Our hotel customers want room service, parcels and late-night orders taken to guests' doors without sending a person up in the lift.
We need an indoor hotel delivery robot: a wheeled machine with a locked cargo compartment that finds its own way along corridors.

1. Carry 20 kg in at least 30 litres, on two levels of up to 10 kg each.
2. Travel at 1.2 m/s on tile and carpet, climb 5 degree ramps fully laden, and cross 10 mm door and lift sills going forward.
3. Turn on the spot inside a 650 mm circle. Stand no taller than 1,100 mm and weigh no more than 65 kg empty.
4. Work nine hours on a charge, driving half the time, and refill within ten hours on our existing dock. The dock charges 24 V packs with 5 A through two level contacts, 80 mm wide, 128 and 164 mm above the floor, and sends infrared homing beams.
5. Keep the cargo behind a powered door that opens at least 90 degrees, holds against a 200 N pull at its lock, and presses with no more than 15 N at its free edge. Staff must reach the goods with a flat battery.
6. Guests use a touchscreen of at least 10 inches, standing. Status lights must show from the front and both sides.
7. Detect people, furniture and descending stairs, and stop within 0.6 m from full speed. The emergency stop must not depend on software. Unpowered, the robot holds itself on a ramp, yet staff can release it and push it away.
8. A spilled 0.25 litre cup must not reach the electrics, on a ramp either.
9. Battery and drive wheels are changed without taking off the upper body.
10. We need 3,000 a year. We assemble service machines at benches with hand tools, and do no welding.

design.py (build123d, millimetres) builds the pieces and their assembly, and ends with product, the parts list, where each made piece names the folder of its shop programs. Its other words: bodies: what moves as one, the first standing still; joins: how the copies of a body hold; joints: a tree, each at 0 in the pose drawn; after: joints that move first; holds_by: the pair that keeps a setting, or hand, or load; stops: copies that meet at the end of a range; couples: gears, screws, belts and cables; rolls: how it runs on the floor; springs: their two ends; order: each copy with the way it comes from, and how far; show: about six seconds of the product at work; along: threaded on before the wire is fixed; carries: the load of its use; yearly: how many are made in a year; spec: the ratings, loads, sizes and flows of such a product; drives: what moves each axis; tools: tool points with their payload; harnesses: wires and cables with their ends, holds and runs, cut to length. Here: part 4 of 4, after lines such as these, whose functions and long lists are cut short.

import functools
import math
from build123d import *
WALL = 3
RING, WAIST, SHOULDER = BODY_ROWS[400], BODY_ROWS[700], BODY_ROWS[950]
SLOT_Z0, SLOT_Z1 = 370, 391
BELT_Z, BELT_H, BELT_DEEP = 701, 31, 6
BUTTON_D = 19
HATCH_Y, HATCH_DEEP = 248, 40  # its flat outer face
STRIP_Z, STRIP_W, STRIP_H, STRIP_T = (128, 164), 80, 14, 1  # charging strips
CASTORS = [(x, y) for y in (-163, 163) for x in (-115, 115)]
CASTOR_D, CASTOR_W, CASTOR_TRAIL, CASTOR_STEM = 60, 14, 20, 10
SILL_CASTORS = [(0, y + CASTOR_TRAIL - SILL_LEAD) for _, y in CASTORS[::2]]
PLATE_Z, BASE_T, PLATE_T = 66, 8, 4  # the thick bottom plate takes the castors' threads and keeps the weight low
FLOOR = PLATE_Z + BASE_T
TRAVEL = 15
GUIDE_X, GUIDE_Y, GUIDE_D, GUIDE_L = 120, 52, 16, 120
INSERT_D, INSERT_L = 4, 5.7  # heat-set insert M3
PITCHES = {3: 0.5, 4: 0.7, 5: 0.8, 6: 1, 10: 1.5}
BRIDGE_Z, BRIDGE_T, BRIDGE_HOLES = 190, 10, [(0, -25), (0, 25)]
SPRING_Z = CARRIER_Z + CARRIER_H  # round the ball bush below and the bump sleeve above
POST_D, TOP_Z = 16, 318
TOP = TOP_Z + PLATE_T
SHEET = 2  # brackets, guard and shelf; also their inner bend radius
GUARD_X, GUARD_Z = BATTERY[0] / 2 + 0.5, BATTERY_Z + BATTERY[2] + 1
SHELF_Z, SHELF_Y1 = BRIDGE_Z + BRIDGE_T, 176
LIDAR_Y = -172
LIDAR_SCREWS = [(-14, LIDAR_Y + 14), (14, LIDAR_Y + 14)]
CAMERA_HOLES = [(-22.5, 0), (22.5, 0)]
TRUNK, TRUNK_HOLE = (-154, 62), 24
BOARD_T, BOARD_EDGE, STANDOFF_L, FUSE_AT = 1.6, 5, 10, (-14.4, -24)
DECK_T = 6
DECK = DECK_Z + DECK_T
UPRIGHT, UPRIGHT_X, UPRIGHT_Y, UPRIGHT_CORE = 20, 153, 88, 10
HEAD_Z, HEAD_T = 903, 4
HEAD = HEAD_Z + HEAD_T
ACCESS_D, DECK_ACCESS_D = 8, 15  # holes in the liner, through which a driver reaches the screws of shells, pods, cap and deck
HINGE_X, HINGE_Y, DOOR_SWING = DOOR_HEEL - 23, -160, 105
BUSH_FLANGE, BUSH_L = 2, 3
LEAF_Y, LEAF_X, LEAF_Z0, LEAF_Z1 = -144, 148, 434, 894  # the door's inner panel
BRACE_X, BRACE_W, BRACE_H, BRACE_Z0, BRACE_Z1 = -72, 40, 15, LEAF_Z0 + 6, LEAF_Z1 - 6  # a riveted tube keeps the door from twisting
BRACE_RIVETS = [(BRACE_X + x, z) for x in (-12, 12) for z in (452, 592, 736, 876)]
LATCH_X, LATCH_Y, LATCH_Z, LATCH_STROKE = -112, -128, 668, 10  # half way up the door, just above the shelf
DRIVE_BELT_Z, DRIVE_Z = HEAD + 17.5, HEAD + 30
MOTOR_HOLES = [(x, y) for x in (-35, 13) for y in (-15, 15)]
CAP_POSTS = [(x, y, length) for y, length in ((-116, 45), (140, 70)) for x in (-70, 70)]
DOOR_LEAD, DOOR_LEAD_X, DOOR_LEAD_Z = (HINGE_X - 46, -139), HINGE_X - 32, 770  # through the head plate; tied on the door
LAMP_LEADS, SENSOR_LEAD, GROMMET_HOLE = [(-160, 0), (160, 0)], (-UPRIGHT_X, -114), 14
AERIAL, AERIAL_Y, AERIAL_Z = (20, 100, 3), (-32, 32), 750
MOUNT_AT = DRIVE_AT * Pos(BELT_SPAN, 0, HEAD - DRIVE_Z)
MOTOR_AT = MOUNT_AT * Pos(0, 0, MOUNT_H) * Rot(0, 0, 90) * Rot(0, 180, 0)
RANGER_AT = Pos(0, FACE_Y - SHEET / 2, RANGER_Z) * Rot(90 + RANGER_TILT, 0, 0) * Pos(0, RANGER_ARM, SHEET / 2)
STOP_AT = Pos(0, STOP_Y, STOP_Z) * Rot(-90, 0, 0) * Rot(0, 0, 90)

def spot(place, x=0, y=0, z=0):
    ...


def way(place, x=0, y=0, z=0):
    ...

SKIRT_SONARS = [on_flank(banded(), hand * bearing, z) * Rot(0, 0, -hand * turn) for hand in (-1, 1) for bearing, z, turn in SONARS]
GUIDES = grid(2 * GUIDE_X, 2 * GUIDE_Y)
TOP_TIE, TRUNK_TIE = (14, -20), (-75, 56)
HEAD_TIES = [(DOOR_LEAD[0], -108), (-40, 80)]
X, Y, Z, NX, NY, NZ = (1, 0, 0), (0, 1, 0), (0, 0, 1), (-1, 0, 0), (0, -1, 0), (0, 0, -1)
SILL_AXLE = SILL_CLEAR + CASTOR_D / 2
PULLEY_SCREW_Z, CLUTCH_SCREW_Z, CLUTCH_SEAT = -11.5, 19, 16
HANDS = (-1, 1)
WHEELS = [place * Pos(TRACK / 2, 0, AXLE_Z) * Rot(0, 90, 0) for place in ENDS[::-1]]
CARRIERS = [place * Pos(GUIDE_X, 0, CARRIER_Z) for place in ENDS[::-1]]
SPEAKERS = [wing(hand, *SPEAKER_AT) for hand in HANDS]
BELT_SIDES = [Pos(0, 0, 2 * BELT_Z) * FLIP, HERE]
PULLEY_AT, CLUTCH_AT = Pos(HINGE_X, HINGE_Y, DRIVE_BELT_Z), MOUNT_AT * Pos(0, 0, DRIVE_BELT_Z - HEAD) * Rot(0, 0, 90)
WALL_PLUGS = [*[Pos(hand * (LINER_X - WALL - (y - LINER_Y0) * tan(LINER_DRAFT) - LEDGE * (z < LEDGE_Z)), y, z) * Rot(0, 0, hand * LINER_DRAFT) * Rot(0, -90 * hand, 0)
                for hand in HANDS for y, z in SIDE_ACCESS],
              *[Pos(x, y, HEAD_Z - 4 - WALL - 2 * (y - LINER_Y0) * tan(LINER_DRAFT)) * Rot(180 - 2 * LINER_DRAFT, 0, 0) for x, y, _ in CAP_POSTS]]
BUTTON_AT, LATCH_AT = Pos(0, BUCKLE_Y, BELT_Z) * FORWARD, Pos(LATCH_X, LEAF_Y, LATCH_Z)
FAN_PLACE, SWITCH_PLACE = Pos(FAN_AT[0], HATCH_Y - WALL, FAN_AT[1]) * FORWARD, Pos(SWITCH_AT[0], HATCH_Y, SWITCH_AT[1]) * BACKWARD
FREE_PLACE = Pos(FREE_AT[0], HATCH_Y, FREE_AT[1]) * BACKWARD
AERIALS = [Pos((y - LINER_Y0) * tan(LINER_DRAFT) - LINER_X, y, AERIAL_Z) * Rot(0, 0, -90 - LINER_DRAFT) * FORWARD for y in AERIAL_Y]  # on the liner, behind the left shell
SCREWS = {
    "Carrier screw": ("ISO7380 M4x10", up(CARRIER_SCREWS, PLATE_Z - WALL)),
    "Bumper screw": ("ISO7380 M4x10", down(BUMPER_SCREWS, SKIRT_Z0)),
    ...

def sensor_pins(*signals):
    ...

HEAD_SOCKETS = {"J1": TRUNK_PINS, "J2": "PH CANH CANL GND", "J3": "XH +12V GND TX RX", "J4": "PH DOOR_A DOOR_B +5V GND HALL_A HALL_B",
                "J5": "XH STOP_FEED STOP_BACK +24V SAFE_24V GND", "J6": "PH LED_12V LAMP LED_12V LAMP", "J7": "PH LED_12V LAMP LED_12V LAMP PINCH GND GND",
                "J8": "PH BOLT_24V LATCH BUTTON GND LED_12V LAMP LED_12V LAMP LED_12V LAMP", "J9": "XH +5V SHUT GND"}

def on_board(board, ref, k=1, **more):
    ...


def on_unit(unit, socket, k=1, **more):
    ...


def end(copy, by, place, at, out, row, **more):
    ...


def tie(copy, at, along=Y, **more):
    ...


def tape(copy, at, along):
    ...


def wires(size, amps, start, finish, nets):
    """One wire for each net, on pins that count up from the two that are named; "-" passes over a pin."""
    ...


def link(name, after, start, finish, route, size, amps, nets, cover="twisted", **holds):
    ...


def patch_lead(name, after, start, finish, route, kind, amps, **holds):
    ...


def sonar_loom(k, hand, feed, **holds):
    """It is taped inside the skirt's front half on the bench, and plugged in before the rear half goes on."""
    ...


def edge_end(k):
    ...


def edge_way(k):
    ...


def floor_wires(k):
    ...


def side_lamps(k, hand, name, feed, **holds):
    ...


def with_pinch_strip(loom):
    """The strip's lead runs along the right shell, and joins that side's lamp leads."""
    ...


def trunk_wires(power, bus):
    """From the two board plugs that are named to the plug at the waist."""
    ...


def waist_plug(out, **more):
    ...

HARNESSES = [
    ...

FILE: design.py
    {"name": "Rear floor", "after": "Panel screw-2",
     "ends": {"board": on_board("Control", "J10", fitted_in_place=True), "left drop": on_unit("Reflex sensor", "out", 3), "right drop": on_unit("Reflex sensor", "out", 4), "edge": edge_end(2)},
     "holds": {**{name: tape("Battery guard-1", (hand * 45, 181, GUARD_Z + SHEET + 1.8), X) for name, hand in (("fork", -1), ("roof", 1))},
               **{name: tape("Battery guard-1", (hand * (GUARD_X + SHEET + 1.5), 178, 150), Z) for name, hand in (("left", -1), ("right", 1))},
               "corner": tape("Bottom plate-1", (-150, 148, FLOOR + 1.2), (0.8, 0.6, 0))},
     "runs": [{"via": ["board", 95, [-92, 174, 236], "fork"], "cover": "braid"}, ["fork", 95, [-82, 181, 196], "left", 75, "left drop"],
              ["fork", 94, "roof", 90, [82, 181, 196], "right", 75, "right drop"], ["left", 125, [-122, 170, 90], "corner", *edge_way(2), "edge"]],
     "wires": floor_wires(2)},
    sonar_loom(1, -1, [80, [-155, 138, 245]]), sonar_loom(2, 1, [115, [145, 150, 305], "plate", 210], plate=tape("Top plate-1", (92, 160, TOP_Z - 2.5), X)),
    {"name": "Hatch sensors", "after": "@hatch",
     "ends": {"board": on_board("Control", "J11"), "sonar": on_unit("Sonar", "out", 7, keyed="by the reach of its lead"), "eye": on_unit("Dock eye", "out")},
     "holds": {"fork": tape("Hatch-1", (-64, HATCH_Y - WALL - 1.6, 205), Z)},
     "runs": [{"via": ["board", 160, [-72, 200, 268], "fork"], "cover": "braid"}, ["fork", 70, "sonar"], ["fork", 145, [-62, 240, 150], [-20, 228, 140], "eye"]],
     "wires": wires("AWG28", 0.03, "board.1", "sonar.1", sensor_pins("SONAR7")) + wires("AWG28", 0.01, "board.4", "eye.1", sensor_pins("BEACON"))},
    patch_lead("Lidar", "Panel top screw-2", on_unit("Lidar", "usb"), on_unit("Computer", "lidar"), [125], "USB cable", 0.6),
    patch_lead("Base camera", "Panel top screw-2", on_unit("Depth camera", "usb"), on_unit("Computer", "camera"), [180, [8, -100, 280], "tie", 260, [8, 140, 300], [5, 176, 320]], "USB cable", 0.4,
               tie=tie("Top plate-1", (*TOP_TIE, TOP_Z - 2))),
    patch_lead("Router link", "Panel top screw-2", on_unit("Router", "lan"), on_unit("Computer", "router"), [145, "pad", 165, [-20, 140, 304], [-20, 174, 320]], "Cat6 cable", 0.1,
               pad=tape("Top plate-1", (-20, 70, TOP_Z - 2), Y)),
    link("Computer power", "Panel top screw-2", on_board("Power", "J5"), on_unit("Computer", "power"), [165, [60, 150, 305]], "AWG22", 1.3, "PC_12V GND"),
    link("Computer bus", "Panel top screw-2", on_board("Control", "J3"), on_unit("Computer", "bus"), [145, [-42, 150, 320]], "AWG26", 0.05, "CANH CANL GND AUDIO"),
    {"name": "Hatch", "after": "@hatch",
     "ends": {"key": on_board("Power", "J3"), "dock": on_board("Power", "J4"), "air": on_board("Power", "J7", keyed="both 12 V sockets are alike"),
              "switch": end("Main switch-1", "spade 4.8", SWITCH_PLACE, (0, 0, -17), NZ, X, pitch=8), "fan": end("Fan frame-1", "lead", FAN_PLACE, (29, 0, 15), Z, Y, pitch=1.5),
              "release": end("Release switch-1", "spade 4.8", FREE_PLACE, (0, 0, -17), NZ, X, pitch=8),
              **{f"strip{k}": end(f"Charging strip-{k}", "solder", Pos(0, HATCH_Y, z), ((STRIP_W - STRIP_T) / 2, -12, 0), NY, Z) for k, z in enumerate(STRIP_Z, 1)}},
     "holds": {"fork": {"at": [66, 195, 225], "along": Z}},
     "runs": [["key", 115, [48, 180, 270], "switch"], ["key", 120, [54, 180, 255], "release"], ["air", 130, [15, 190, 275], "fan"],
              {"via": ["dock", 175, [80, 100, 262], [70, 175, 262], "fork"], "cover": "sleeve"},
              ["fork", 130, [55, 205, 140], "strip1"], ["fork", 90, "strip2"]],
     "wires": wires("AWG22", 0.05, "key.1", "switch.1", "KEY_FEED KEY_BACK") + wires("AWG22", 1.2, "key.3", "release.1", "FREE_FEED FREE") + wires("AWG26", 0.13, "air.1", "fan.1", "AUX GND")
     + wires("AWG18", 5, "dock.1", "strip2.1", "DOCK") + wires("AWG18", 5, "dock.2", "strip1.1", "GND")},
    {"name": "Base trunk", "after": "Board screw-8",
     "ends": {"power": on_board("Power", "J9"), "bus": on_board("Control", "J4", keyed="both bus sockets are alike"), "waist": waist_plug(X)},
     "holds": {"shelf": tie("Board shelf-1", (*TRUNK_TIE, SHELF_Z + 5), X)},
     "runs": [{"via": ["power", 225, [85, 50, 250], [-10, 52, 212], "shelf", 68, "waist"], "cover": "braid"}, ["bus", 100, [-116, 60, 240], "waist"]],
     "wires": trunk_wires("power", "bus")},
    {"name": "Trunk", "after": "Panel top screw-2",
     "ends": {"waist": waist_plug(NX, mates="Base trunk.waist"), "lan": on_unit("Computer", "head"),
              "head power": on_board("Head", "J1", after="@head"), "head bus": on_board("Head", "J2", after="@head"), "screen": on_unit("Touchscreen", "lan"),
              **{f"radio{k}": on_unit("Router", f"aerial {k}", keyed="both aerials are alike") for k in (1, 2)},
              **{f"aerial{k}": end(f"Aerial-{k}", "lead", place, (0, -AERIAL[1] / 2, AERIAL[2] / 2), NY, X, after="Liner screw-4") for k, place in enumerate(AERIALS, 1)}},
     "holds": {"boards": {"at": [*TRUNK, 310], "along": Z}, "neck": {"at": [*TRUNK, 372], "along": Z}, "top": {"at": [*TRUNK, HEAD + 4], "along": Z},
               "plate": tape("Top plate-1", (-70, -20, TOP_Z - 3), (-0.5, 0.87, 0)),
               **{f"tie{k}": tie("Upright-3", (-UPRIGHT_X - 6, UPRIGHT_Y - 14.5, z), Z, after="@frame") for k, z in enumerate(range(465, 900, 120))}},
     "runs": [["waist", 135, [-178, 48, 255], "boards"], ["lan", 305, [0, 176, 345], [-110, 160, 340], [-150, 90, 335], "neck"],
              ["radio1", 75, "plate"], ["radio2", 95, "plate", 150, [-135, 55, 284], "boards"], ["tie1", 170, [-150, 10, 650], "aerial1"], ["tie1", 130, "aerial2"],
              {"via": ["boards", 63, "neck", 100, "tie0", 125, "tie1", 125, "tie2", 125, "tie3", 90, "top"], "cover": "braid"},
              ["top", 125, [-105, 18, 945], "head power"], ["top", 130, [-115, 5, 935], "head bus"], ["top", 135, [-120, 35, 958], "screen"]],
     "wires": trunk_wires("head power", "head bus"),
     "cables": [{"kind": "Cat6 cable", "d": 3.6, "from": "lan", "to": "screen", "amps": 0.1},
                *[{"kind": "RG316 coax", "d": 2.5, "from": f"radio{k}", "to": f"aerial{k}", "amps": 0.1} for k in (1, 2)]]},
    side_lamps(1, -1, "Left", [125, [-125, -15, 935]]),
    with_pinch_strip(side_lamps(2, 1, "Right", [95, "plate", 95], plate={**tape("Drive plate-1", (112, -6, DRIVE_Z + SHEET + 1.9), X), "after": "Drive plate screw-3"})),
    {"name": "Door", "after": "Latch screw-4",
     "ends": {"board": on_board("Head", "J8", after="@head", fitted_in_place=True), "latch": end("Latch-1", "lead", LATCH_AT, (12, 0, 0), NY, X, pitch=2),
              "button": end("Button body-1", "solder", BUTTON_AT, (0, 0, -17), (0.7, 0, -0.7), Y, pitch=3),
              **{f"strip{k}": end(f"Door lamp strip-{k}", "solder", place, (46, BELT_DEEP + 1 - WAIST[1], BELT_Z), Y, X, pitch=3) for k, place in enumerate(BELT_SIDES, 1)}},
     "holds": {"head": tie("Head plate-1", (*HEAD_TIES[0], HEAD + 2.3), after="@head"), "leaf": tie("Door panel-1", (DOOR_LEAD_X, LEAF_Y + 2.3, DOOR_LEAD_Z + 6), Z),
               "inside": tape("Door panel-1", (DOOR_LEAD_X - 32, LEAF_Y - SHEET - 2.3, 718), X),
               "across": tape("Door brace-1", (BRACE_X, LEAF_Y - SHEET - BRACE_H - 1.1, LATCH_Z - 4), X)},
     "runs": [{"via": ["board", 110, [60, -72, 922], "head", 200, [82, -131, 922], [82, -139, 893], [60, -139, 835], "leaf", 95, [96, -136, 750], [94, -153, 735], "inside"], "cover": "braid"},
              ["inside", 170, [10, -152, 670], "across", 50, "latch"], ["inside", 90, "button"], ["inside", 137, [-10, -152, 724], "strip1"], ["inside", 70, "strip2"]],
     "wires": wires("AWG28 silicone", 0.35, "board.1", "latch.1", "BOLT_24V LATCH") + wires("AWG28 silicone", 0.02, "board.3", "button.1", "BUTTON GND LED_12V LAMP")
     + wires("AWG28 silicone", 0.05, "board.7", "strip1.1", "LED_12V LAMP") + wires("AWG28 silicone", 0.05, "board.9", "strip2.1", "LED_12V LAMP")},
    link("Door sensor", "Keeper screw-2", on_board("Head", "J9"), on_unit("Bolt sensor", "out"), [185, [-120, -90, 934], [*SENSOR_LEAD, HEAD + 8], [*SENSOR_LEAD, HEAD_Z - 8], "high", 113, "low", 80],
         "AWG26", 0.03, "+5V SHUT GND", **{name: tie("Upright-1", (-UPRIGHT_X - 6, -UPRIGHT_Y - 11.5, z), Z) for name, z in (("high", 862), ("low", 752))}),
    link("Door motor", "Tension screw-2", on_board("Head", "J4"), on_unit("Door motor", "out"), [85], "AWG26", 0.7, HEAD_SOCKETS["J4"][3:], "braid"),
    {"name": "Stop", "after": "Stop contacts-1",
     "ends": {"board": on_board("Head", "J5"), **{name: end("Stop contacts-1", "ferrule", STOP_AT, (0, s * 19, -39), (0, s, 0), X, pitch=10) for name, s in (("in", 1), ("out", -1))}},
     "holds": {"tie": tie("Head plate-1", (*HEAD_TIES[1], HEAD + 2))},
     "runs": [{"via": ["board", 75, "tie"], "cover": "braid"}, ["tie", 89, [-44, 129, 928], "in"], ["tie", 136, [0, 118, 935], [36, 128, 940], "out"]],
     "wires": [w for pin, net, to in zip(range(1, 5), HEAD_SOCKETS["J5"].split()[1:], ("in.1", "out.1", "in.2", "out.2")) for w in wires("AWG22", 1.8 if pin > 2 else 0.05, f"board.{pin}", to, net)]},
    link("Screen power", "Stop contacts-1", on_board("Head", "J3"), on_unit("Touchscreen", "power"), [90, [-78, 12, 952]], "AWG22", 1, "+12V GND TX RX"),
    patch_lead("Head camera", "Stop contacts-1", on_unit("Depth camera", "usb", 2), on_unit("Touchscreen", "camera"), [180, [40, -82, 938], [92, -62, 952]], "USB cable", 0.4),
]


# ================================================================ product
def made(material, finish, *names):
    return {name: {"folder": name.lower().replace(" ", "_"), "material": material, "finish": finish} for name in names}


def bought(name, material, finish, grams, threads=(), **more):
    return {"bought": name, "material": material, "finish": finish, "grams": grams, **({"threads": list(threads)} if threads else {}), **more}


def thread(d, start, end, male=False, pitch=None):
    return {"male": male, "d": d, "pitch": pitch or PITCHES[d], "from": list(start), "to": list(end)}


def tapped(d, points, deep):
    return [thread(d, (x, y, 0), (x, y, deep)) for x, y in points]


def bought_spacer(d, length):
    return bought(f"hexagon standoff M{d} x {length}, male-female", "brass", "nickel", round(0.018 * d * d * length, 1),
                  [thread(d, (0, 0, 0), (0, 0, -6), True), thread(d, (0, 0, length), (0, 0, length - 9))])


def each(name, last=0, first=1):
    return [f"{name}-{k}" for k in range(first, (last or len(SCREWS[name][1])) + 1)]


def put(copies, source=None, travel=60, **more):
    return {"put": [copies] if isinstance(copies, str) else copies, **({"from": list(source), "travel": travel} if source else {}), **more}


def drive(job, last=0, first=1):
    """Screws go in along their own axis."""
    return put(each(job, last, first), way(SCREWS[job][1][first - 1], z=1), float(SCREWS[job][0].split("x")[1]) + 10)


def group(name, *steps):
    return {"group": name, "steps": list(steps)}


def hub_rotor(k):  # a bearing is one ring that turns with the rotor, though its inner race stands
    return [f"Hub shell-{k}", f"Hub cover-{k}", f"Hub magnets-{k}", f"Tyre-{k}", *each("Hub bearing", 2 * k, 2 * k - 1)]


def hub_stator(k):
    return [f"Hub stator-{k}", f"Hub winding-{k}", f"Hub brake-{k}"]


def wheel_steps(k):
    """The guides stand in their ball bushes before their screws are tightened in the wide holes, so they take the carrier's pitch."""
    def pair(name):
        return each(name, 2 * k, 2 * k - 1)

    return [group(f"suspension {k}", put(f"Wheel carrier-{k}"), put(pair("Guide bush"), Z), put(pair("Guide"), Z, 130), put(pair("Rebound washer"), NZ),
                  put(pair("Spring"), Z, 90), put(pair("Bump sleeve"), Z), put(f"Spring bridge-{k}", Z), drive("Bridge screw", 2 * k, 2 * k - 1)),
            put(f"@suspension {k}", Z), drive("Foot screw", 8 + 2 * k, 7 + 2 * k),
            put(hub_stator(k) + hub_rotor(k), NZ, 170), put(f"Axle clamp-{k}", NZ, 100), drive("Clamp screw", 4 * k, 4 * k - 3)]


def wing_steps(k):
    ahead, behind = way(SPEAKERS[k - 1], z=1), way(SPEAKERS[k - 1], z=-1)
    return [put(each("Standoff", 12 + 2 * k, 11 + 2 * k) + each("Speaker nut", 4 * k, 4 * k - 3), behind), put(f"Bar lamp board-{k}", ahead), drive("Board screw", 12 + 2 * k, 11 + 2 * k),
            put([f"Speaker{part}-{k}" for part in ("", " magnet", " cone", " terminals")], ahead), drive("Speaker screw", 4 * k, 4 * k - 3)]


def shell_steps(k, name, out, *more, **door):
    return [group(f"{name} pod", put(f"{name} pod-1"), put(f"{name} pod window-1", NY), put(f"Pod lens-{k}", out)),
            group(f"{name} side", put(f"{name} shell-1"), *more, put(f"Side lamp strip-{k}", out, 220), put(f"Side belt-{k}", out, 220), put(f"Pod lamp board-{k}", out),
                  drive("Pod board screw", 2 * k, 2 * k - 1), put(f"@{name} pod", out), drive("Pod screw", 2 * k, 2 * k - 1), drive("Tower screw", k, k)),
            put(f"@{name} side", out, 260, **door), put(each("Shell screw", 4 * k, 4 * k - 3), path=[[-80 * out[0], 0, 0], [0, -400, 0]], **door),
            put(each("Wall plug", 5 * k, 5 * k - 4), path=[[-30 * out[0], 0, 0], [0, -400, 0]], **door)]


HUB = "brushless hub servo motor 6.5 inch, 24 V, 170 W, 7 N m, Hall sensors, 4096-count encoder, spring-applied brake 8 N m, 14 W, with latching hand release"
CASTOR = "twin-wheel castor 60 with ball race, stem M10, 66 high, 50 kg"
SILL_CASTOR = "twin-wheel fixed castor 60, 61 high, 50 kg"
CLUTCH = "friction slip clutch set to 3 N m by disc springs, bore 8, with timing pulley HTD 5M, 16 teeth, 15 mm belt"
SPEAKER = "full-range loudspeaker 40 x 40 x 18, 8 ohm, 3 W"
FAN = "axial fan 60 x 60 x 15, 12 V 1.5 W"
MAIN_SWITCH = "round rocker switch 20 mm, 30 V 6 A"
RELEASE_SWITCH = MAIN_SWITCH + ", yellow"
STOP = "emergency stop button 22 mm, 30 mm head, twist release, 2 NC"
BUTTON = "lit push button 19 mm, 12 V"
LATCH = "solenoid latch 24 V 8 W, sprung bevelled bolt, stroke 10, holds 300 N"
DOOR_MOTOR = "worm gear motor 24 V 10 rpm, 3.5 N m, 58 x 40, long shaft 8 mm, Hall encoder"
SCREEN = "open-frame touch panel computer 11.6 inch, 12 V 12 W"
LILAC, WHITE, OPAL, BLACK = "#7c86b0 paint", "#e6e4e6 plastic", "#8ff0ff plastic", "black plastic"
SIDES = {1: "left", 2: "right"}
LEAF = ["Door-1", "Door panel-1", "Door belt-1", "Buckle-1", "Button body-1", "Button cap-1", "Button nut-1", "Door cushion-1", "Latch-1", "Hinge bush-1", "Door grommet-1",
        "Door crank-1", *each("Crank screw"), *each("Crank nut", 2), *each("Latch nut", 4), *each("Door lamp strip", 2), *each("Door screw"), *each("Latch screw"),
        "Door brace-1", *each("Brace rivet", len(BRACE_RIVETS))]
DOOR = [*LEAF, "Hinge shaft-1", "Pulley-1", "Set screw-1", "Set screw-3"]
DOOR_OPEN = {copy: [340, -150, 0] for copy in [*DOOR, "Latch bolt-1"]}

product = {
    "name": "Hotel delivery robot",
    "yearly": 3000,
    "pieces": {
        **made("ABS", WHITE, "Skirt", "Rear skirt", "Skirt top", "Hatch", "Waist ring", "Left pod", "Right pod", "Liner"),
        **made("ABS", LILAC, "Left shell", "Right shell", "Door"),
        **made("PC-ABS", "#a3937f paint", "Cap"),
        **made("TPU", "#2a2a2c plastic", "Bumper"),
        **made("ABS", BLACK, "Edge carrier"),
        **made("rubber EPDM", "black rubber", "Ranger hood"),
        **made("PP", "#c8c8cc plastic", "Drip tray"),
        **made("PC", "#0c1016 plastic", "Black panel", "Notch window", "Left pod window", "Right pod window", "Buckle"),  # tinted; it passes infrared
        **made("PC", OPAL, "Left light bar", "Right light bar", "Side belt", "Door belt"),
        **made("acrylic", "#dff8ff plastic", "Pod lens"),
        **made("mild steel S235", "zinc steel", "Bottom plate", "Battery retainer", "Top plate", "Keeper", "Door crank", "Motor mount", "Stop bracket", "Seam strap"),
        **made("steel DC01", "zinc steel", "Battery guard", "Board shelf", "Sensor panel", "Ranger bracket", "Drive plate", "Camera bracket"),
        **made("aluminium 5052-H32", "aluminium", "Deck", "Spine", "Cargo shelf", "Head plate", "Door panel"),
        **made("aluminium 6061-T6", "aluminium", "Chassis post", "Shelf post", "Neck post", "Wheel carrier", "Axle clamp", "Spring bridge"),
        **made("aluminium 6063-T6", "aluminium", "Upright", "Door brace"),
        **made("stainless steel 303", "stainless steel", "Hinge post", "Hinge shaft", "Door stop"),
        **made("hardened shaft steel", "steel", "Guide"),
        **made("acetal (POM)", BLACK, "Hinge bush", "Battery rail"),
        **made("spring steel", "blackened steel", "Spring"),
        **made("brass C260", "nickel", "Charging strip"),
        **made("FR4", "green", "Power board", "Control board", "Head board", "Bar lamp board", "Pod lamp board"),
        **{job: {"bought": standard} for job, (standard, _) in SCREWS.items()},
        "Standoff": {"bought": f"STANDOFF M3x{STANDOFF_L}"},
        "Retainer nut": {"bought": "CLINCH M4"},
        "Head nut": {"bought": "CLINCH M4"},
        "Panel nut": {"bought": "CLINCH M4"},
        "Crank nut": {"bought": "CLINCH M4"},
        "Speaker nut": {"bought": "CLINCH M3"},
        "Latch nut": {"bought": "CLINCH M3"},
        "Ranger nut": {"bought": "CLINCH M3"},
        "Cap insert": {"bought": f"INSERT M3x{INSERT_L}"},
        "Skirt spacer": bought_spacer(4, SLOT_Z0 - WALL - TOP),
        "Drive spacer": bought_spacer(4, DRIVE_Z - HEAD),
        "Front cap spacer": bought_spacer(3, CAP_POSTS[0][2]),
        "Rear cap spacer": bought_spacer(3, CAP_POSTS[2][2]),
        "Hub stator": bought(HUB, "steel", "steel", 700),
        "Hub winding": bought(HUB, "copper", "copper", 450),
        "Hub brake": bought(HUB, "steel", "blackened steel", 950),
        "Hub shell": bought(HUB, "aluminium", "aluminium", 480),
        "Hub cover": bought(HUB, "aluminium", "aluminium", 160),
        "Hub magnets": bought(HUB, "steel", "nickel", 160),
        "Hub bearing": bought(HUB, "steel", "steel", 20),
        "Tyre": bought(HUB, "polyurethane", "black rubber", 460),
        "Castor mount": bought(CASTOR, "steel", "zinc steel", 35, [thread(CASTOR_STEM, (0, 0, 0), (0, 0, 12), True)]),
        "Castor fork": bought(CASTOR, "aluminium", "black paint", 75),
        "Castor wheel": bought(CASTOR, "PA6", "dark grey plastic", 38),
        "Sill fork": bought(SILL_CASTOR, "aluminium", "black paint", 60),
        "Sill wheel": bought(SILL_CASTOR, "PA6", "dark grey plastic", 38),
        "Brace rivet": bought("blind rivet 4 x 8, dome, aluminium, grip 3 to 5", "aluminium", "aluminium", 0.7, set=True),
        "Guide bush": bought("linear ball bush 16 x 28 x 70, long, 1230 N", "bearing steel", "steel", 145),
        "Rebound washer": bought("rubber washer 15.6 x 30 x 2.5", "rubber", "black rubber", 1),
        **{name: bought(f"open rubber grommet, bore {hole - 3}, hole {hole}, sheet {sheet}", "rubber", "black rubber", round(hole / 14, 1)) for name, hole, sheet in (
            ("Grommet", GROMMET_HOLE, HEAD_T), ("Door grommet", GROMMET_HOLE, SHEET), ("Floor grommet", GROMMET_HOLE, BASE_T),
            ("Trunk grommet", TRUNK_HOLE, PLATE_T), ("Deck grommet", TRUNK_HOLE, DECK_T))},
        "Bump sleeve": bought("rubber sleeve 15.6 x 28", "rubber", "black rubber", 6),
        "Wall plug": bought(f"silicone blanking plug, hole {ACCESS_D}", "silicone", WHITE, 0.3),
        "Floor plug": bought(f"silicone blanking plug, hole {DECK_ACCESS_D}", "silicone", WHITE, 0.9),
        "Safety edge": bought("self-adhesive safety edge 12 x 14, 820 long, 8k2 end resistor, with lead", "rubber", "black rubber", 90),
        "Pinch strip": bought("self-adhesive anti-pinch switching strip 5 x 6, 470 long, 8k2 end resistor, with lead", "rubber", "#7c86b0 plastic", 18),
        "Floor ranger": bought("multizone time-of-flight range sensor, 4 m, 60 Hz, serial, 5 V 0.5 W", "PC", BLACK, 8),
        "Reflex sensor": bought("infrared reflex sensor 5 V, 100 mm", "ABS", BLACK, 5),
        "Bolt sensor": bought("slotted optical sensor, slot 13, 5 V", "PC", BLACK, 4),
        "Battery": bought("lithium battery pack 24 V 40 Ah, 56 cells of 5 Ah, with protection board and thermistor", "ABS", "blue plastic", 6000),
        "Battery pad": bought("self-adhesive foam pad 36 x 36 x 8", "foam", "black rubber", 2),
        "Door cushion": bought("self-adhesive open-cell PU foam pad 10 x 60 x 15, 4 kPa", "foam", "black rubber", 0.3),  # 2.4 N, or 0.7 N m at the hinge
        "Router": bought("Wi-Fi and 4G router with two SMA aerial sockets, 12 V 4 W", "ABS", "dark grey plastic", 180),
        "Aerial": bought("self-adhesive wideband aerial 700 to 2700 MHz, 100 x 20, with coax lead", "ABS", BLACK, 8),
        "Wheel driver": bought("two-channel hub servo driver 24 V, 2 x 15 A, CAN, with overvoltage clamp, a quick-stop input and a torque-off enable input", "aluminium", "black paint", 450),
        "Computer": bought("fanless six-core ARM computer with inertial sensor and CAN, 12 V 15 W", "aluminium", "dark grey paint", 650),
        "Lidar": bought("time-of-flight lidar 270 degrees, 25 m, USB 5 V 3 W", "PC", BLACK, 170, tapped(3, [(x, y - LIDAR_Y) for x, y in LIDAR_SCREWS], 8)),
        "Depth camera": bought("stereo depth camera, 18 mm base, USB 5 V 2 W", "aluminium", "dark grey paint", 75, tapped(3, CAMERA_HOLES, 6)),
        "Sonar": bought("flush snap-in ultrasonic sensor 16 mm, 5 V", "PBT", "#70748c plastic", 5),
        "Dock eye": bought("snap-in infrared receiver 16 mm for the dock's left and right beams, 5 V", "PC", "#0c1016 plastic", 4),
        "Speaker": bought(SPEAKER, "zinc steel", "zinc steel", 27),
        "Speaker magnet": bought(SPEAKER, "hard ferrite", "black ferrite", 16),
        "Speaker cone": bought(SPEAKER, "paper", "black paper", 0.8, flexible=True),
        "Speaker terminals": bought(SPEAKER, "tinned brass on fibre board", "tin", 0.38),
        "Fan frame": bought(FAN, "PBT", BLACK, 28),
        "Fan rotor": bought(FAN, "PBT", BLACK, 14),
        "Main switch": bought(MAIN_SWITCH, "PA6", BLACK, 5),
        "Main rocker": bought(MAIN_SWITCH, "PA6", BLACK, 1),
        "Release switch": bought(RELEASE_SWITCH, "PA6", BLACK, 5),
        "Release rocker": bought(RELEASE_SWITCH, "PA6", "yellow plastic", 1),
        "Stop body": bought(STOP, "PA6", "yellow plastic", 14, [thread(22, (0, 0, -13), (0, 0, -0.5), True, 1.5)]),
        "Stop head": bought(STOP, "PA6", "red plastic", 9),
        "Stop nut": bought(STOP, "PA6", "grey plastic", 4, [thread(22, (0, 0, -8), (0, 0, -2), pitch=1.5)]),
        "Stop contacts": bought(STOP, "PA6", "grey plastic", 28),
        "Button body": bought(BUTTON, "PC", "#3c9be0 plastic", 10, [thread(BUTTON_D, (0, 0, -17), (0, 0, 0), True, 1)]),
        "Button cap": bought(BUTTON, "PC", "#4f7fd0 plastic", 1),
        "Button nut": bought("panel nut M19 x 1", "brass", "nickel", 3, [thread(BUTTON_D, (0, 0, 0), (0, 0, 3), pitch=1)]),
        "Side lamp strip": bought("self-adhesive LED strip 10 mm, cyan, 12 V 2.2 W", "PET", "white plastic", 12),
        "Door lamp strip": bought("self-adhesive LED strip 10 mm, cyan, 12 V 0.6 W", "PET", "white plastic", 3),
        "Latch": bought(LATCH, "steel", "zinc steel", 110),
        "Latch bolt": bought(LATCH, "steel", "chrome", 25),
        "Door motor": bought(DOOR_MOTOR, "zinc alloy", "zinc alloy", 400, tapped(4, MOTOR_HOLES, -8)),
        "Door motor shaft": bought(DOOR_MOTOR, "steel", "steel", 18),
        "Pulley": bought("timing pulley HTD 5M, 14 teeth, 15 mm belt, bore 8", "steel", "blackened steel", 38, [thread(4, (0, 4, PULLEY_SCREW_Z), (0, 8, PULLEY_SCREW_Z))]),
        "Clutch hub": bought(CLUTCH, "steel", "blackened steel", 58, [thread(4, (0, 4, CLUTCH_SCREW_Z), (0, 8, CLUTCH_SCREW_Z))]),
        "Clutch pulley": bought(CLUTCH, "steel", "steel", 28),
        "Drive belt": bought("timing belt round-tooth 5 mm, 15 wide, endless, 600 long", "rubber", "black rubber", 33, flexible=True),
        "Touchscreen": bought(SCREEN, "ABS", "#a3937f paint", 620),
        "Display": bought(SCREEN, "glass", "#dcfbff plastic", 140),
    },
    "bodies": {  # the fan's rotor, the rocker, the button's cap and the brakes' plates and levers move inside their units, and have no joints here
        "chassis": ["Bottom plate-1"],
        **{f"{s} carrier": [f"Wheel carrier-{k}", f"Axle clamp-{k}", *hub_stator(k), *each("Guide bush", 2 * k, 2 * k - 1),
                            *each("Clamp screw", 4 * k, 4 * k - 3)] for k, s in SIDES.items()},
        **{f"{s} wheel": hub_rotor(k) for k, s in SIDES.items()},
        **{f"castor {k}": [f"Castor fork-{k}"] for k in range(1, 5)},
        **{f"castor wheel {k}": [f"Castor wheel-{k}"] for k in range(1, 9)},
        **{f"sill wheel {k}": [f"Sill wheel-{k}"] for k in range(1, 5)},
        "door": DOOR,
        "bolt": ["Latch bolt-1"],
        "door motor": ["Door motor shaft-1", "Clutch hub-1", "Set screw-2"],
        "clutch": ["Clutch pulley-1"],
        "stop": ["Stop head-1"],
    },
    "joins": [
        *[[f"Guide bush-{k}", f"Wheel carrier-{(k + 1) // 2}", "glue"] for k in range(1, 5)],
        *[[f"Bump sleeve-{k}", f"Guide-{k}", "press"] for k in range(1, 5)],  # the rubber is stretched by 3%
        # Standoffs and nuts are clinched: pressed in until the sheet flows into their groove
        *[[copy, "Board shelf-1", "press"] for copy in each("Standoff", 8)],
        *[[copy, "Head plate-1", "press"] for copy in each("Standoff", 12, 9) + each("Head nut", 6)],
        *[[copy, "Sensor panel-1", "press"] for copy in each("Standoff", 16, 13) + each("Speaker nut", 8) + each("Panel nut", 2) + each("Ranger nut", 4, 3)],
        *[[copy, "Ranger bracket-1", "press"] for copy in each("Ranger nut", 2)],
        *[[copy, "Battery guard-1", "press"] for copy in each("Retainer nut", 2)],
        *[[copy, "Door panel-1", "press"] for copy in each("Latch nut", 4) + each("Crank nut", 2)],
        *[[bush, plate, "press"] for bush, plate in zip(each("Hinge bush", 4), ("Door panel-1", "Head plate-1", "Drive plate-1", "Motor mount-1"))],
        *[[copy, "Cap-1", "press"] for copy in each("Cap insert", 4)],
        *[[copy, "Door brace-1", "stake"] for copy in each("Brace rivet", len(BRACE_RIVETS))],
        *[[copy, "Liner-1", "press"] for copy in each("Wall plug", len(WALL_PLUGS)) + each("Floor plug", 6)],
        *[[f"Safety edge-{k}", f"Edge carrier-{k}", "glue"] for k in (1, 2)],
        *[[copy, "Liner-1", "glue"] for copy in each("Aerial", 2)],
        ["Pinch strip-1", "Right shell-1", "glue"], ["Ranger hood-1", "Floor ranger-1", "press"],
        *[[copy, "Skirt-1", "glue"] for copy in ("Black panel-1", "Left light bar-1", "Right light bar-1")],
        *[[copy, "Hatch-1", "glue"] for copy in each("Charging strip", 2)],
        *[[f"{piece}-{k}", f"{s.title()} shell-1", "glue"] for k, s in SIDES.items() for piece in ("Side lamp strip", "Side belt")],
        *[[copy, f"{s.title()} pod-1", "glue"] for k, s in SIDES.items() for copy in (f"Pod lens-{k}", f"{s.title()} pod window-1")],
        *[[copy, "Door-1", "glue"] for copy in ("Door belt-1", *each("Door lamp strip", 2))],
        ["Notch window-1", "Left shell-1", "glue"], ["Notch window-1", "Right shell-1", "glue"],  # double-sided tape, renewed when a shell comes off
        ["Buckle-1", "Door belt-1", "glue"], ["Door cushion-1", "Door panel-1", "glue"], ["Battery pad-1", "Battery-1", "glue"], ["Touchscreen-1", "Cap-1", "glue"],
        ["Display-1", "Touchscreen-1", "glue"],  # the lit area of the one cover glass, drawn as a pane of its own
        *[[copy, "Head plate-1", "snap"] for copy in ("Trunk grommet-2", *each("Grommet", 4))],
        ["Door grommet-1", "Door panel-1", "snap"], ["Trunk grommet-1", "Top plate-1", "snap"], ["Deck grommet-1", "Deck-1", "snap"],
        *[[copy, "Bottom plate-1", "snap"] for copy in each("Floor grommet", 2)],
        *[[copy, "Skirt-1", "snap"] for copy in each("Sonar", 6)],
        *[[copy, "Hatch-1", "snap"] for copy in ("Main switch-1", "Release switch-1", "Sonar-7", "Dock eye-1")],
        ["Waist ring-1", "Deck-1", "glue"],  # silicone, which makes a basin of them; it also closes the deck's holes
        ["Cargo shelf-1", "Liner-1", "rests"], ["Drip tray-1", "Liner-1", "rests"],
    ],
    "joints": [
        *[{"name": f"{s} suspension", "type": "slide", "on": "chassis", "moves": f"{s} carrier", "at": spot(CARRIERS[k - 1], y=GUIDE_Y), "axis": Z,
           "range": [-TRAVEL, TRAVEL], "holds_by": "load"} for k, s in SIDES.items()],  # a wheel drops when a sill lifts the base by its castors
        *[{"name": f"{s} wheel", "type": "hinge", "on": f"{s} carrier", "moves": f"{s} wheel", "at": spot(WHEELS[k - 1]), "axis": X} for k, s in SIDES.items()],
        *[{"name": f"castor {k}", "type": "hinge", "on": "chassis", "moves": f"castor {k}", "at": [x, y, PLATE_Z - 20], "axis": Z} for k, (x, y) in enumerate(CASTORS, 1)],
        *[{"name": f"castor wheel {2 * k + n + 1}", "type": "hinge", "on": f"castor {k + 1}", "moves": f"castor wheel {2 * k + n + 1}",
           "at": [x + 15 * hand, y + CASTOR_TRAIL, CASTOR_D / 2], "axis": X} for k, (x, y) in enumerate(CASTORS) for n, hand in enumerate(HANDS)],
        *[{"name": f"sill wheel {2 * k + n + 1}", "type": "hinge", "on": "chassis", "moves": f"sill wheel {2 * k + n + 1}",
           "at": [x + 15 * hand, y, SILL_AXLE], "axis": X} for k, (x, y) in enumerate(SILL_CASTORS) for n, hand in enumerate(HANDS)],
        {"name": "door", "type": "hinge", "on": "chassis", "moves": "door", "at": [HINGE_X, HINGE_Y, HEAD], "axis": Z, "range": [0, DOOR_SWING], "after": {"latch": LATCH_STROKE}},
        {"name": "latch", "type": "slide", "on": "door", "moves": "bolt", "at": [LATCH_X, LATCH_Y, LATCH_Z], "axis": X, "range": [0, LATCH_STROKE]},
        {"name": "door motor", "type": "hinge", "on": "chassis", "moves": "door motor", "at": spot(MOTOR_AT), "axis": Z},
        {"name": "clutch", "type": "hinge", "on": "door motor", "moves": "clutch", "at": spot(CLUTCH_AT), "axis": Z, "holds_by": ["Clutch hub-1", "Clutch pulley-1"]},
        {"name": "stop", "type": "slide", "on": "chassis", "moves": "stop", "at": spot(STOP_AT), "axis": NY, "range": [0, 5], "holds_by": ["Stop body-1", "Stop head-1"]},
    ],
    "stops": [
        *[{"joint": f"{s} suspension", "at": -TRAVEL, "between": [f"Wheel carrier-{k}", f"Rebound washer-{2 * k}"]} for k, s in SIDES.items()],
        *[{"joint": f"{s} suspension", "at": TRAVEL, "between": [f"Guide bush-{2 * k}", f"Bump sleeve-{2 * k}"]} for k, s in SIDES.items()],
        *[{"joint": "latch", "at": at, "between": ["Latch bolt-1", "Latch-1"]} for at in (0, LATCH_STROKE)],
        {"joint": "door", "at": DOOR_SWING, "between": ["Door crank-1", "Door stop-1"]},
    ],
    "couples": [{"follows": "door motor", "drive": "door", "between": ["Clutch pulley-1", "Pulley-1"], "belt": "Drive belt-1"}],
    "springs": [{"copy": f"Spring-{k}", "from": [f"{SIDES[(k + 1) // 2]} carrier", [x, y, SPRING_Z]], "to": ["chassis", [x, y, BRIDGE_Z]]}
                for k, (x, y) in enumerate(GUIDES, 1)],
    "rolls": {"along": NY, "wheels": [*[[f"{s} wheel", f"Tyre-{k}"] for k, s in SIDES.items()], *[[f"castor wheel {k}", f"Castor wheel-{k}"] for k in range(1, 9)]]},
    "drives": [
        *[{"joint": f"{s} wheel", "by": [f"Hub stator-{k}", f"Hub shell-{k}"], "rated": 7, "peak": 14, "speed": 834, "brake": True} for k, s in SIDES.items()],
        {"joint": "door", "by": ["Door motor-1", "Door motor shaft-1"], "rated": 2, "peak": 2, "speed": 35},  # the bridge limits the current: 7 N at the door's edge
        {"joint": "latch", "by": ["Latch-1", "Latch bolt-1"], "rated": 5, "peak": 10, "speed": 60},
    ],
    "tools": [{"on": "Liner-1", "at": [0, 0, DECK + WALL], "payload_kg": 20}],
    "carries": [{"on": ["Drip tray-1"], "newtons": 100}, {"on": ["Cargo shelf-1"], "newtons": 100}],
    "harnesses": HARNESSES,
    "order": [
        put("Bottom plate-1"), put(each("Floor grommet", 2), Z),
        *[step for k, out in ((1, NY), (2, Y)) for step in (group(f"edge {k}", put(f"Edge carrier-{k}"), put(f"Safety edge-{k}", out, 260)), put(f"@edge {k}", NZ, 80))],
        drive("Carrier screw"), put("Bumper-1", Z), drive("Bumper screw"), put(each("Reflex sensor", 4), Z), drive("Sensor screw"),
        *[put([f"Sill fork-{k}", *each("Sill wheel", 2 * k, 2 * k - 1)], NZ) for k in (1, 2)], drive("Sill screw"),
        *[put([f"Castor mount-{k}", f"Castor fork-{k}", *each("Castor wheel", 2 * k, 2 * k - 1)], NZ) for k in range(1, 5)], *wheel_steps(1), *wheel_steps(2),
        put("Wheel driver-1", Z, 140), drive("Driver screw"), put(each("Battery rail", 2), Z), drive("Rail screw"),
        group("guard", put("Battery guard-1"), put(each("Retainer nut", 2), NY)), put("@guard", Z, 170), drive("Guard screw"),
        put(each("Chassis post", 6) + each("Shelf post", 2), Z, 200), drive("Foot screw", 8),
        group("shelf", put("Board shelf-1"), put(each("Standoff", 8), NZ)), put("@shelf", Z, 130), drive("Shelf screw"), drive("Shelf post screw"),
        put(["Power board-1", "Control board-1"], Z, 120), drive("Board screw", 8),

        group("sensor panel", put("Sensor panel-1"), put(each("Panel nut", 2), path=[[0, 0, -10], [0, 150, 0]]),
              *wing_steps(1), *wing_steps(2), put("Depth camera-1", NY), drive("Camera screw", 2), put(each("Ranger nut", 4, 3), Y),
              group("ranger", put("Ranger bracket-1"), put(each("Ranger nut", 2), way(RANGER_AT, z=-1)), put("Floor ranger-1", way(RANGER_AT, z=1)), drive("Ranger screw", 2),
                    put("Ranger hood-1", way(RANGER_AT, z=1))),
              put("@ranger", NY), drive("Ranger screw", 4, 3)),
        put("@sensor panel", Z, 260), drive("Panel screw"),
        group("top", put("Top plate-1"), put("Trunk grommet-1", Z), put(each("Neck post", 6), Z), drive("Neck screw"), put("Lidar-1", Z, 80), drive("Lidar screw"),
              put("Computer-1", Z, 80), drive("Computer screw"), put("Router-1", NZ), drive("Router screw"), put(each("Skirt spacer", 4), Z, 80)),
        put("@top", Z), drive("Top plate screw"), drive("Panel top screw"),
        put(each("Seam strap", 2), Z, 240), drive("Strap screw"), put("Skirt top-1", Z), drive("Skirt screw"),
        group("frame", put("Deck-1"), put("Deck grommet-1", Z), put([*each("Upright", 4), "Hinge post-1"], Z), drive("Upright screw"), put("Waist ring-1", NZ), drive("Ring screw")),
        put("@frame", Z), drive("Deck screw"),
        put("Liner-1", Z, 600), put(each("Aerial", 2), NX), put(each("Liner screw"), path=[[0, 0, 60], [0, -400, 0]]), put("Cargo shelf-1", NY, 400), put("Spine-1", Z),
        *shell_steps(2, "Right", X, put("Pinch strip-1", NX, 170)),
        *[put(copies, path=[[0, 0, 60], [0, -400, 0]]) for copies in (each("Floor plug", 6), "Drip tray-1")],
        group("leaf", put("Door panel-1"), put("Hinge bush-1", NZ), put(each("Latch nut", 4), NY), put(each("Crank nut", 2), path=[[0, 0, -10], [0, -80, 0]]),
              put("Door brace-1", NY, 80), put(each("Brace rivet", len(BRACE_RIVETS)), Y),
              put("Door cushion-1", Y), put("Door grommet-1", Y), put(["Latch-1", "Latch bolt-1"], Y), drive("Latch screw")),
        group("door", put("Door-1"), put(each("Door lamp strip", 2), NY), put("Door belt-1", NY), put("Buckle-1", NY), put(["Button body-1", "Button cap-1"], NY),
              put("Button nut-1", Y), put("@leaf", Y, 110), drive("Door screw")),
        put("@door", turn={"at": [HINGE_X, HINGE_Y - 6, LEAF_Z0 - BUSH_FLANGE], "axis": X, "angle": 1.5}, path=[[0, 0, 6.5], [0, -150, 0]]),
        put("Door crank-1", Z, 80), drive("Crank screw"),
        group("head", put("Head plate-1"), put(each("Standoff", 12, 9) + each("Head nut", 6), NZ), put(["Hinge bush-2", "Trunk grommet-2", *each("Grommet", 4)], Z),
              put("Stop bracket-1", Z), drive("Stop screw"), put("Head board-1", Z), drive("Board screw", 12, 9),
              group("eye", put("Camera bracket-1"), put("Depth camera-2", NY), drive("Camera screw", 4, 3)), put("@eye", Z), drive("Bracket screw"),
              put("Door stop-1", NZ), drive("Door stop screw"), put(each("Drive spacer", 3), Z)),
        put("@head", Z, 140), drive("Head plate screw"), put("Hinge shaft-1", Z, 100), put("Set screw-3", path=[[0, 12, 0], [0, 0, 80]]), put("Pulley-1", Z, 80), drive("Set screw", 1),
        group("keeper", put("Keeper-1"), put("Bolt sensor-1", NX), drive("Bolt sensor screw")), put("@keeper", NX), drive("Keeper screw"),
        *shell_steps(1, "Left", NX, aside=DOOR_OPEN), put("Notch window-1", Z),
        group("door drive", put("Motor mount-1"), put("Hinge bush-4", path=[[0, 0, 8], way(MOUNT_AT, x=-60)]), put(["Clutch hub-1", "Clutch pulley-1"], way(MOUNT_AT, x=-1)),
              put(["Door motor-1", "Door motor shaft-1"], Z), drive("Motor screw"), drive("Set screw", 2, 2)),
        put("@door drive", Z, 80), put("Drive belt-1", in_place="wound"),  # endless: it goes into the mount with the clutch, and then over the hinge's pulley
        group("drive plate", put("Drive plate-1"), put("Hinge bush-3", NZ)), put("@drive plate", Z, 80), drive("Drive plate screw"), drive("Tension screw"),
        put(["Stop body-1", "Stop head-1"], Y), put("Stop nut-1", NY, 30), put("Stop contacts-1", path=[[0, -15, 0], [0, 0, 80]]),
        group("cap", put("Cap-1"), put(each("Cap insert", 4), NZ), put(each("Front cap spacer", 2) + each("Rear cap spacer", 2), NZ), put(["Touchscreen-1", "Display-1"], Z)),
        put("@cap", Z, 100),
        put(each("Cap release screw"), path=[[0, 0, -30], [0, -400, 0]], aside=DOOR_OPEN),
        put(each("Wall plug", 14, 11), path=[[0, 0, -30], [0, -400, 0]], aside=DOOR_OPEN),
        group("skirt", put("Skirt-1"), put(["Left light bar-1", "Right light bar-1"], Y), put("Black panel-1", NY),
              *[put(f"Sonar-{k}", way(place, z=1)) for k, place in enumerate(SKIRT_SONARS, 1)]),
        put("@skirt", NY, 270), drive("Seam screw", 2), drive("Seam screw", 4, 3), put("Rear skirt-1", Y, 270), drive("Seam screw", 6, 5), drive("Seam screw", 8, 7),
        group("pack", put("Battery-1"), put("Battery pad-1", Y)), put("@pack", Y, 260), put("Battery retainer-1", Y), drive("Retainer screw"),
        group("hatch", put("Hatch-1"), put([*each("Charging strip", 2), "Sonar-7", "Dock eye-1"], Y), put(["Main switch-1", "Main rocker-1"], Y),
              put(["Release switch-1", "Release rocker-1"], Y), put(["Fan frame-1", "Fan rotor-1"], NY), drive("Fan screw")),
        put("@hatch", Y), drive("Hatch screw"),
    ],
    "show": [
        {"light": True, "seconds": 0.3}, {"move": {"roll": 600}, "seconds": 2},
        {"move": {"latch": LATCH_STROKE}, "seconds": 0.2}, {"move": {"door": DOOR_SWING}, "seconds": 3},
        {"move": {"door": 0}, "seconds": 3}, {"move": {"latch": 0}, "seconds": 0.2},
    ],
    # It takes 60 W standing and 130 W on the move, with the brakes held off. Driving half the time, 9 hours use 855 of the pack's 960 Wh.
    "spec": {"size": [520, 515, 1000], "grams": 55000, "volts": 24, "watts": 95, "run_hours": 9},
}
